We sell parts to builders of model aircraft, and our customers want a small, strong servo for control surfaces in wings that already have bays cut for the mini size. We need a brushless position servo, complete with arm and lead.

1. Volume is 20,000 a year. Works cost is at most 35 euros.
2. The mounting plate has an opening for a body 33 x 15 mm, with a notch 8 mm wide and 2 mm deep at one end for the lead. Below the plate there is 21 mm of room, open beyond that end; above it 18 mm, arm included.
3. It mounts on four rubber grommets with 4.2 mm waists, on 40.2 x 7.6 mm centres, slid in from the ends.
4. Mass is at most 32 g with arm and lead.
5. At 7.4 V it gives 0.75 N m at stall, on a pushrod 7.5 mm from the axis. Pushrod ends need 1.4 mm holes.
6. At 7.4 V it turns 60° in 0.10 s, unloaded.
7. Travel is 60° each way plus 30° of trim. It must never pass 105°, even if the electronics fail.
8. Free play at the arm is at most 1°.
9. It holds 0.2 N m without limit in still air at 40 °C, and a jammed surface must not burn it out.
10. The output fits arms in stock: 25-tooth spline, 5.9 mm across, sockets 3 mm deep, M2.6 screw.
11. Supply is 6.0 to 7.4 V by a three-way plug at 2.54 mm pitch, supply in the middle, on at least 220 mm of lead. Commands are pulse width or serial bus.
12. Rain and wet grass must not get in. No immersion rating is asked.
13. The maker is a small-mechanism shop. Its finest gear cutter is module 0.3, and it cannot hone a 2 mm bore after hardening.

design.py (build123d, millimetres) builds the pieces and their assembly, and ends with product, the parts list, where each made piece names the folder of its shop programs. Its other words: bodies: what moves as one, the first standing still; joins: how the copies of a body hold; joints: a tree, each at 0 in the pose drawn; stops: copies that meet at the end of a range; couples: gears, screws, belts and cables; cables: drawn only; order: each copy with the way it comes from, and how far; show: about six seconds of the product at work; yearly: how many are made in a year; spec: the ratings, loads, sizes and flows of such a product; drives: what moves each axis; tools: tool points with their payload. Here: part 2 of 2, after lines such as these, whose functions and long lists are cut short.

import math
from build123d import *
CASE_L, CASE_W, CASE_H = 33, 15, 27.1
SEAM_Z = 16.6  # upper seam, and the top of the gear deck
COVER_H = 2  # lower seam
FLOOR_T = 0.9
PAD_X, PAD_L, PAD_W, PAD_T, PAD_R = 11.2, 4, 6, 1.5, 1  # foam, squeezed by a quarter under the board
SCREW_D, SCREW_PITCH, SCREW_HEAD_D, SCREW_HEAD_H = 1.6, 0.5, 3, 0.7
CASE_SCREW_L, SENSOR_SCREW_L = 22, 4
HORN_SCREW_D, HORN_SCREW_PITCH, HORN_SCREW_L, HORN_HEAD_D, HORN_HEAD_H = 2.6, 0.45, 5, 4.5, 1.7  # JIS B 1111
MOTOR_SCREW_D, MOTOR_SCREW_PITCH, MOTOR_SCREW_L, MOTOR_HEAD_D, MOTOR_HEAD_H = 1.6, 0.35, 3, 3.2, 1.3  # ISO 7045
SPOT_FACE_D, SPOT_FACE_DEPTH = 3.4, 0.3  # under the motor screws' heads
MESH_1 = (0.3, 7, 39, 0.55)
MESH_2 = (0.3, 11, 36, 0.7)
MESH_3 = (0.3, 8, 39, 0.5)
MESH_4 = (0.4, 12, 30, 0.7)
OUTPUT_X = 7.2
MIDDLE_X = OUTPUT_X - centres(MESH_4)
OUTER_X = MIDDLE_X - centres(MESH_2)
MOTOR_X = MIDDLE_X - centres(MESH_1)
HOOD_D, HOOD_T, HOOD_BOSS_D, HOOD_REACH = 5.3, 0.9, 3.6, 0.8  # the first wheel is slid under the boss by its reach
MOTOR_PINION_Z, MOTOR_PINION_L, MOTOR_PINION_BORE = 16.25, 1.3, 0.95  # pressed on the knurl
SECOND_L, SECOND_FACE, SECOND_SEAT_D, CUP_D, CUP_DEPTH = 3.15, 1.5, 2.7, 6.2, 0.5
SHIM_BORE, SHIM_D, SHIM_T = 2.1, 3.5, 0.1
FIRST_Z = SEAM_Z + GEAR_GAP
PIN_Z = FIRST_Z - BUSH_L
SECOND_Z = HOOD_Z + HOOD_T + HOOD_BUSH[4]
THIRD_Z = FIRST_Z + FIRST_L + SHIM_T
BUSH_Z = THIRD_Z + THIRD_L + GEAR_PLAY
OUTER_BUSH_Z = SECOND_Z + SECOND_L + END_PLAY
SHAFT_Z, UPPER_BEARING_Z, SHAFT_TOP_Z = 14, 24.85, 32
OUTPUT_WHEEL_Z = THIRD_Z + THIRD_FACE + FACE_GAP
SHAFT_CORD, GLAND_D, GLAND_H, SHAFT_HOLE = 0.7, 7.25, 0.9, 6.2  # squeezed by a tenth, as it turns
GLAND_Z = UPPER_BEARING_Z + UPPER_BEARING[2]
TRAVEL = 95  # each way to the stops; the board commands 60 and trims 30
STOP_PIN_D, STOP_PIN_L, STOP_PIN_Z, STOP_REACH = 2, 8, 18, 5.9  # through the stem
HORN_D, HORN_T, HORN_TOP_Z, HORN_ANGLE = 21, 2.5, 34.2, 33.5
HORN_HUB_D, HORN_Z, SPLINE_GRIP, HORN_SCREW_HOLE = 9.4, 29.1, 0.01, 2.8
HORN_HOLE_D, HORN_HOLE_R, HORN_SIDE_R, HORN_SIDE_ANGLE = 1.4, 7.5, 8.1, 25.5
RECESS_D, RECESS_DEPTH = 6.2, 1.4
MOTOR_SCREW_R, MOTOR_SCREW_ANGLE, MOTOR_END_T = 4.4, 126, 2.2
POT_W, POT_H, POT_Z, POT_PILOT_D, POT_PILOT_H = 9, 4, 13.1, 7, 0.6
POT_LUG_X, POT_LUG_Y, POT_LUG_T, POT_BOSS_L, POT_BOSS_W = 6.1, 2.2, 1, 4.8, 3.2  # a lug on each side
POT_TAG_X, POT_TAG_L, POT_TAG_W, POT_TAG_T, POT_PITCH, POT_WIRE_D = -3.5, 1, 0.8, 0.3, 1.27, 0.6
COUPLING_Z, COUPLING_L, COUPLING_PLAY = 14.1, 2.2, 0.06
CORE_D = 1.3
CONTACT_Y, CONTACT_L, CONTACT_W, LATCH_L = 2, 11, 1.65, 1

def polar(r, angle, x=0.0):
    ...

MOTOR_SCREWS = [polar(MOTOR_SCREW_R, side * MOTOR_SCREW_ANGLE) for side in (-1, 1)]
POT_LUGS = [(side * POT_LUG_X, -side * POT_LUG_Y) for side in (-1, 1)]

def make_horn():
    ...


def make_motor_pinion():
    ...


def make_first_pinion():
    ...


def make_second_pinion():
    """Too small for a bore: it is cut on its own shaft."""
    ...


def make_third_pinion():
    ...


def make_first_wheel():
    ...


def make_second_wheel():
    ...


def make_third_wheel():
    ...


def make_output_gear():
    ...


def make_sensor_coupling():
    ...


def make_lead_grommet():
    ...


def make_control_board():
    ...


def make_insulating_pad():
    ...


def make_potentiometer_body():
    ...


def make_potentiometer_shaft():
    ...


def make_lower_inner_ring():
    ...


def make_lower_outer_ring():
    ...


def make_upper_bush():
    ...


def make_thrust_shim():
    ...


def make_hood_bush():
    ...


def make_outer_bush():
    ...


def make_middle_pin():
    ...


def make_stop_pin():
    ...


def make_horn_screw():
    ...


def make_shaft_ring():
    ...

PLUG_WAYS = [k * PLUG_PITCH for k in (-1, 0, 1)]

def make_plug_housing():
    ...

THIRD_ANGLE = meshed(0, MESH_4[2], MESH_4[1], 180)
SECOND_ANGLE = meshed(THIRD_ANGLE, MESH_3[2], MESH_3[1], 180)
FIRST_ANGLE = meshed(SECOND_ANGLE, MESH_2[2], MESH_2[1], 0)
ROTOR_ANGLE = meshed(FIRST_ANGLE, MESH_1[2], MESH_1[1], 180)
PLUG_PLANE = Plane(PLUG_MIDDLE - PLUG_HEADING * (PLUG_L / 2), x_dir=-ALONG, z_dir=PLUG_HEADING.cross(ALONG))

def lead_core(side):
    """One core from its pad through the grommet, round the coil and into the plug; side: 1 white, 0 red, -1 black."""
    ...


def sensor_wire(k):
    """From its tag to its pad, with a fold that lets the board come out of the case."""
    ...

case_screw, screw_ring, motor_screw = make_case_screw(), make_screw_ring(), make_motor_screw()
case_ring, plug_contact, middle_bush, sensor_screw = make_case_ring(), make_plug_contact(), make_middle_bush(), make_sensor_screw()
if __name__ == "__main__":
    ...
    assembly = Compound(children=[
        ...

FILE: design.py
        *[Location((MOTOR_X + x, y, SEAM_Z - SPOT_FACE_DEPTH)) * motor_screw for x, y in MOTOR_SCREWS],  # Motor screw
        Location((MOTOR_X, 0, MOTOR_PINION_Z), ROTOR_ANGLE) * make_motor_pinion(),  # Motor pinion-1
        Location((MIDDLE_X, 0, PIN_Z)) * make_middle_pin(),  # Middle pin-1
        Location((MIDDLE_X, 0, BUSH_Z)) * middle_bush,  # Middle bush-1
        Location((MIDDLE_X, 0, FIRST_Z), (180, 0, 0)) * middle_bush,  # Middle bush-2
        Location((OUTER_X, 0, OUTER_BUSH_Z)) * make_outer_bush(),  # Outer bush-1
        Location((OUTER_X, 0, SECOND_Z), (180, 0, 0)) * make_hood_bush(),  # Hood bush-1
        Location((MIDDLE_X, 0, FIRST_Z), FIRST_ANGLE) * make_first_wheel(),  # First wheel-1
        Location((MIDDLE_X, 0, FIRST_Z), FIRST_ANGLE) * make_first_pinion(),  # First pinion-1
        Location((OUTER_X, 0, SECOND_Z - CUP_DEPTH), SECOND_ANGLE) * make_second_wheel(),  # Second wheel-1
        Location((OUTER_X, 0, SECOND_Z), SECOND_ANGLE) * make_second_pinion(),  # Second pinion-1
        Location((MIDDLE_X, 0, THIRD_Z - SHIM_T)) * make_thrust_shim(),  # Thrust shim-1
        Location((MIDDLE_X, 0, THIRD_Z), THIRD_ANGLE) * make_third_wheel(),  # Third wheel-1
        Location((MIDDLE_X, 0, THIRD_Z), THIRD_ANGLE) * make_third_pinion(),  # Third pinion-1
        Location((OUTPUT_X, 0, SHAFT_Z)) * make_output_gear(),  # Output gear-1
        Location((OUTPUT_X + STOP_REACH - STOP_PIN_L, 0, STOP_PIN_Z), (0, 90, 0)) * make_stop_pin(),  # Stop pin-1
        Location((OUTPUT_X, 0, SHAFT_Z)) * make_lower_outer_ring(),  # Lower outer ring-1
        Location((OUTPUT_X, 0, SHAFT_Z)) * make_lower_inner_ring(),  # Lower inner ring-1
        Location((OUTPUT_X, 0, UPPER_BEARING_Z)) * make_upper_bush(),  # Upper bush-1
        Location((OUTPUT_X, 0, GLAND_Z + GLAND_H - SHAFT_CORD / 2)) * make_shaft_ring(),  # Shaft ring-1
        Location((OUTPUT_X, 0, HORN_Z), HORN_ANGLE) * make_horn(),  # Horn-1
        Location((OUTPUT_X, 0, HORN_TOP_Z - RECESS_DEPTH)) * make_horn_screw(),  # Horn screw-1
        Location((OUTPUT_X, 0, POT_Z)) * make_potentiometer_body(),  # Potentiometer body-1
        Location((OUTPUT_X, 0, POT_Z)) * make_potentiometer_shaft(),  # Potentiometer shaft-1
        Location((OUTPUT_X, 0, COUPLING_Z)) * make_sensor_coupling(),  # Sensor coupling-1
        *[Location((OUTPUT_X + x, y, POT_Z - POT_LUG_T), (180, 0, 0)) * sensor_screw for x, y in POT_LUGS],  # Sensor screw
        Location((0, 0, COVER_H)) * make_control_board(),  # Control board-1
        Location((PAD_X, 0, FLOOR_T)) * make_insulating_pad(),  # Insulating pad-1
        Location((CASE_L / 2, 0, COVER_H)) * make_lead_grommet(),  # Lead grommet-1
        Location(PLUG_PLANE) * make_plug_housing(),  # Plug housing-1
        *[Location(PLUG_PLANE) * Location((x, CONTACT_Y)) * plug_contact for x in PLUG_WAYS],  # Plug contact
    ])

UP, DOWN = [0, 0, 1], [0, 0, -1]
CASE_BLACK = "#26242a plastic"
MOTOR = "brushless motor 12 x 12 with Hall sensors, knurled shaft 1, 7.4 V, 23500 rpm, stall 6 mN m at 2.05 A"
POTENTIOMETER = "servo potentiometer 9 mm, 5k linear, 220 degrees, flatted shaft 1.5"
MR84 = "ball bearing MR84, open, 4 x 8 x 2"
PLUG = "servo plug, J type, 3 ways at 2.54, with gilt crimp sockets, supply 7.4 V DC 3 A"


def shank(d, pitch, length):
    return [{"male": True, "d": d, "pitch": pitch, "from": [0, 0, 0], "to": [0, 0, -length]}]


def hinge(name, moves, x):
    return {"name": name, "type": "hinge", "on": "case", "moves": moves, "at": [x, 0, OUTPUT_WHEEL_Z], "axis": UP}


def put(*copies, way=UP, travel=20):
    return {"put": list(copies), "from": way, "travel": travel}


product = {
    "name": "Mini brushless servo",
    "yearly": 20000,
    "pieces": {
        "Top case": {"folder": "top_case", "material": "PBT-GF30", "finish": CASE_BLACK},
        "Middle case": {"folder": "middle_case", "material": "PBT-GF30", "finish": CASE_BLACK},
        "Bottom cover": {"folder": "bottom_cover", "material": "PBT-GF30", "finish": CASE_BLACK},
        "Horn": {"folder": "horn", "material": "PA6-GF30", "finish": CASE_BLACK},
        "Sensor coupling": {"folder": "sensor_coupling", "material": "acetal (POM)", "finish": "white plastic"},
        "Lead grommet": {"folder": "lead_grommet", "material": "rubber NBR", "finish": "black rubber"},
        "Motor pinion": {"folder": "motor_pinion", "material": "brass C360", "finish": "brass"},
        "First wheel": {"folder": "first_wheel", "material": "brass C360", "finish": "brass"},
        "Second wheel": {"folder": "second_wheel", "material": "brass C360", "finish": "brass"},
        "Third wheel": {"folder": "third_wheel", "material": "case-hardening steel 16MnCr5", "finish": "steel"},
        "First pinion": {"folder": "first_pinion", "material": "case-hardening steel 16MnCr5", "finish": "steel"},
        "Second pinion": {"folder": "second_pinion", "material": "case-hardening steel 16MnCr5", "finish": "steel"},
        "Third pinion": {"folder": "third_pinion", "material": "case-hardening steel 16MnCr5", "finish": "steel"},
        "Output gear": {"folder": "output_gear", "material": "case-hardening steel 16MnCr5", "finish": "steel"},
        "Middle bush": {"folder": "middle_bush", "material": "brass C360", "finish": "brass"},
        "Control board": {"folder": "control_board", "material": "FR4", "finish": "green plastic"},
        "Label": {"folder": "label", "material": "PET", "finish": "#283556 plastic"},
        "Insulating pad": {"folder": "insulating_pad", "material": "foam", "finish": "black rubber"},
        "Motor stator": {"bought": MOTOR, "material": "steel", "finish": "nickel", "grams": 6.3,
                         "threads": [{"male": False, "d": MOTOR_SCREW_D, "pitch": MOTOR_SCREW_PITCH, "from": [x, y, 0], "to": [x, y, -MOTOR_END_T]} for x, y in MOTOR_SCREWS]},
        "Motor rotor": {"bought": MOTOR, "material": "steel", "finish": "steel", "grams": 1.2},
        "Potentiometer body": {"bought": POTENTIOMETER, "material": "PBT", "finish": "black plastic", "grams": 0.55},
        "Potentiometer shaft": {"bought": POTENTIOMETER, "material": "stainless steel", "finish": "steel", "grams": 0.15},
        "Lower outer ring": {"bought": MR84, "material": "bearing steel", "finish": "ground steel", "grams": 0.29},
        "Lower inner ring": {"bought": MR84, "material": "bearing steel", "finish": "ground steel", "grams": 0.1},
        "Upper bush": {"bought": "solid bronze bush 6.01 x 8 x 2.5, CuSn8, reamed, bore graded in steps of 0.005", "material": "phosphor bronze", "finish": "bronze", "grams": 0.48},
        "Middle pin": {"bought": "hardened pin 1.99 x 11.1, ground, graded in steps of 0.005", "material": "bearing steel", "finish": "ground steel", "grams": 0.27},
        "Outer bush": {"bought": "sintered bronze flanged bush 1.5 x 2.5 x 1.8, sized and oiled", "material": "sintered bronze", "finish": "bronze", "grams": 0.04},
        "Hood bush": {"bought": "sintered bronze flanged bush 1 x 2 x 1, sized and oiled", "material": "sintered bronze", "finish": "bronze", "grams": 0.02},
        "Stop pin": {"bought": "coiled spring pin 2 x 8, heavy duty, ISO 8748", "material": "spring steel", "finish": "steel", "grams": 0.14},
        "Thrust shim": {"bought": "shim washer 2.1 x 3.5 x 0.1, phosphor bronze", "material": "phosphor bronze", "finish": "bronze", "grams": 0.005},
        "Case screw": {"bought": "thread-forming screw for plastics 1.6 x 22, pan head, cross recess", "material": "steel", "finish": "blackened steel", "grams": 0.33,
                       "threads": shank(SCREW_D, -SCREW_PITCH, CASE_SCREW_L)},
        "Sensor screw": {"bought": "thread-forming screw for plastics 1.6 x 4, pan head, cross recess", "material": "steel", "finish": "zinc steel", "grams": 0.08,
                         "threads": shank(SCREW_D, -SCREW_PITCH, SENSOR_SCREW_L)},
        "Motor screw": {"bought": "ISO7045 M1.6x3"},  # set with thread locker
        "Horn screw": {"bought": "pan head screw JIS B 1111 M2.6 x 5, cross recess, stainless, with a nylon locking patch", "material": "stainless steel", "finish": "nickel", "grams": 0.33,
                       "threads": shank(HORN_SCREW_D, HORN_SCREW_PITCH, HORN_SCREW_L)},
        "Case ring": {"bought": "O-ring 24 x 0.6, NBR 50", "material": "rubber NBR", "finish": "black rubber", "grams": 0.03},
        "Shaft ring": {"bought": "O-ring 6 x 0.7, NBR 70", "material": "rubber NBR", "finish": "black rubber", "grams": 0.01},
        "Screw ring": {"bought": "O-ring 1.6 x 0.4, NBR 70", "material": "rubber NBR", "finish": "black rubber", "grams": 0.001},
        "Plug housing": {"bought": PLUG, "material": "PA6", "finish": "black plastic", "grams": 0.25},
        "Plug contact": {"bought": PLUG, "material": "phosphor bronze", "finish": "gold", "grams": 0.06},
    },
    "bodies": {
        "case": ["Middle case-1"],
        # The lower inner ring is a close sliding fit on its journal, and turns with it
        "output": ["Output gear-1", "Stop pin-1", "Horn-1", "Horn screw-1", "Lower inner ring-1", "Sensor coupling-1", "Potentiometer shaft-1"],
        "third gear": ["Third wheel-1", "Third pinion-1"],
        "second gear": ["Second wheel-1", "Second pinion-1"],
        "first gear": ["First wheel-1", "First pinion-1"],
        "rotor": ["Motor rotor-1", "Motor pinion-1"],
    },
    "joins": [
        ["Motor pinion-1", "Motor rotor-1", "press"],
        *[[f"{gear} wheel-1", f"{gear} pinion-1", "press"] for gear in ("First", "Second", "Third")],
        ["Stop pin-1", "Output gear-1", "press"],
        ["Horn-1", "Output gear-1", "press"],  # pushed onto the spline by hand and held by its screw; it comes off again
        ["Sensor coupling-1", "Potentiometer shaft-1", "press"],  # in the output gear it is keyed by its flat, and slides out at a gear change
        ["Middle bush-2", "Middle case-1", "press"],  # the middle pin slips into its two bushes and is shut in between deck and lid
        ["Hood bush-1", "Middle case-1", "press"],
        ["Lower outer ring-1", "Middle case-1", "press"],
        ["Upper bush-1", "Top case-1", "press"],
        ["Middle bush-1", "Top case-1", "press"],
        ["Outer bush-1", "Top case-1", "press"],
        ["Control board-1", "Motor stator-1", "solder"],
        ["Label-1", "Top case-1", "glue"],
        ["Insulating pad-1", "Bottom cover-1", "glue"],
    ],
    "joints": [
        {**hinge("output", "output", OUTPUT_X), "range": [-TRAVEL, TRAVEL]},
        hinge("third gear", "third gear", MIDDLE_X),
        hinge("second gear", "second gear", OUTER_X),
        hinge("first gear", "first gear", MIDDLE_X),
        hinge("rotor", "rotor", MOTOR_X),
    ],
    "stops": [{"joint": "output", "at": end, "between": ["Stop pin-1", "Middle case-1"]} for end in (-TRAVEL, TRAVEL)],
    "couples": [
        {"follows": "third gear", "drive": "output", "ratio": -MESH_4[2] / MESH_4[1], "between": ["Third pinion-1", "Output gear-1"]},
        {"follows": "second gear", "drive": "third gear", "ratio": -MESH_3[2] / MESH_3[1], "between": ["Second pinion-1", "Third wheel-1"]},
        {"follows": "first gear", "drive": "second gear", "ratio": -MESH_2[2] / MESH_2[1], "between": ["First pinion-1", "Second wheel-1"]},
        {"follows": "rotor", "drive": "first gear", "ratio": -MESH_1[2] / MESH_1[1], "between": ["Motor pinion-1", "First wheel-1"]},
    ],
    # 6 mN m x 222.2 x 0.7, less the lead's loss and the seal's drag, is 0.87 N m, of which the upper bush takes up to 0.12; 23500 rpm / 222.2, less the train's drag, is 600 degrees a second.
    "drives": [{"joint": "output", "by": ["Motor stator-1", "Motor rotor-1"], "rated": 0.75, "peak": 0.75, "speed": 600, "brake": False}],
    "tools": [{"on": "Horn-1", "at": [*polar(HORN_HOLE_R, HORN_ANGLE, OUTPUT_X), HORN_TOP_Z], "payload_kg": round(76 / HORN_HOLE_R, 1)}],
    # Rails: 6.0 to 7.4 V, 2 A at stall, from the receiver by the red and black cores (26 AWG) to J1; 3.3 V, 25 mA, from U2.
    # Command: pulse width or serial bus by the white core to J1, through R1 and D2 to the controller U1.
    # Motor: bridge Q1 to Q6, by its three phase pins in M1; its Hall sensors by five pins in J3 to U1.
    # Overload: U1 reads the bridge's current at the shunt R11 and the motor's heat at the thermistor R14. After 3 s of stall
    # it cuts back to 0.7 A (0.3 N m); from 70 C it tapers that current further, to nothing at 90 C.
    # Potentiometer: three wires to J2, its wiper to the converter of U1. No brake and no stop button: pulling the plug cuts the drive.
    "cables": [
        *[{"d": CORE_D, "finish": finish, "through": lead_core(side)} for side, finish in ((1, "white plastic"), (0, "#a81830 plastic"), (-1, "black plastic"))],
        *[{"d": POT_WIRE_D, "finish": finish, "through": sensor_wire(k)} for k, finish in ((1, "red plastic"), (0, "yellow plastic"), (-1, "green plastic"))],
    ],
    "order": [
        {"put": ["Middle case-1"]},
        put("Lower outer ring-1", "Lower inner ring-1"),
        put("Middle bush-2", "Hood bush-1"),
        {"group": "motor", "steps": [{"put": ["Motor stator-1", "Motor rotor-1"]}, put("Motor pinion-1")]},
        put("@motor", way=DOWN),
        put("Motor screw-1", "Motor screw-2"),
        # The sensor's wires are soldered to its tags first, and it is set to mid travel, with the coupling's flat toward the lead
        {"group": "sensor", "steps": [{"put": ["Potentiometer body-1", "Potentiometer shaft-1"]}, put("Sensor coupling-1")]},
        put("@sensor", way=DOWN),
        put("Sensor screw-1", "Sensor screw-2", way=DOWN),
        {"group": "first gear", "steps": [{"put": ["First pinion-1"]}, put("First wheel-1", way=DOWN)]},
        {"put": ["@first gear"], "path": [[HOOD_REACH, 0, 0], [0, 0, 20]]},
        {"group": "third gear", "steps": [{"put": ["Third pinion-1"]}, put("Third wheel-1", way=DOWN)]},
        put("Middle pin-1"),  # of the grade that leaves 0.01 of play in the third pinion, with its wheel pressed on
        {"group": "second gear", "steps": [{"put": ["Second pinion-1"]}, put("Second wheel-1", way=DOWN)]},
        put("@second gear"),
        put("Thrust shim-1"),
        put("@third gear"),
        {"group": "output gear", "steps": [{"put": ["Output gear-1"]}, put("Stop pin-1", way=[1, 0, 0])]},
        put("@output gear"),  # teeth, pin and bearings are greased
        put("Case ring-1"),
        {"group": "lid", "steps": [
            {"put": ["Top case-1"]},
            put("Middle bush-1", "Outer bush-1", way=DOWN),
            put("Shaft ring-1", way=DOWN),  # greased
            put("Upper bush-1", way=DOWN),  # of the grade that leaves 0.01 of play on the journal, when pressed in
        ]},
        put("@lid"),
        # The grommet is threaded on the lead, and lead and sensor wires are soldered and set in silicone, before the board goes in
        put("Control board-1", way=DOWN),
        put("Lead grommet-1", way=DOWN),
        {"group": "cover", "steps": [{"put": ["Bottom cover-1"]}, put("Insulating pad-1"), put("Case ring-2")]},
        put("@cover", way=DOWN),
        put(*[f"Screw ring-{k}" for k in range(1, 5)], way=DOWN),
        put(*[f"Case screw-{k}" for k in range(1, 5)], way=DOWN, travel=30),
        put("Label-1"),
        put("Horn-1"),
        put("Horn screw-1"),
        # The contacts are crimped to the lead first and latch into the housing; tape holds the plug to the coil as packed
        put("Plug housing-1", "Plug contact-1", "Plug contact-2", "Plug contact-3"),
    ],
    "show": [
        {"move": {"output": 60}, "seconds": 1},
        {"move": {"output": -60}, "seconds": 1.4},
        {"move": {"output": 90}, "seconds": 1.4},
        {"move": {"output": -90}, "seconds": 1.4},
        {"move": {"output": 0}, "seconds": 0.8},
    ],
    "spec": {"grams": 28, "volts": 7.4, "loads": [{"joint": "output", "newton_metres": 0.75}]},
}
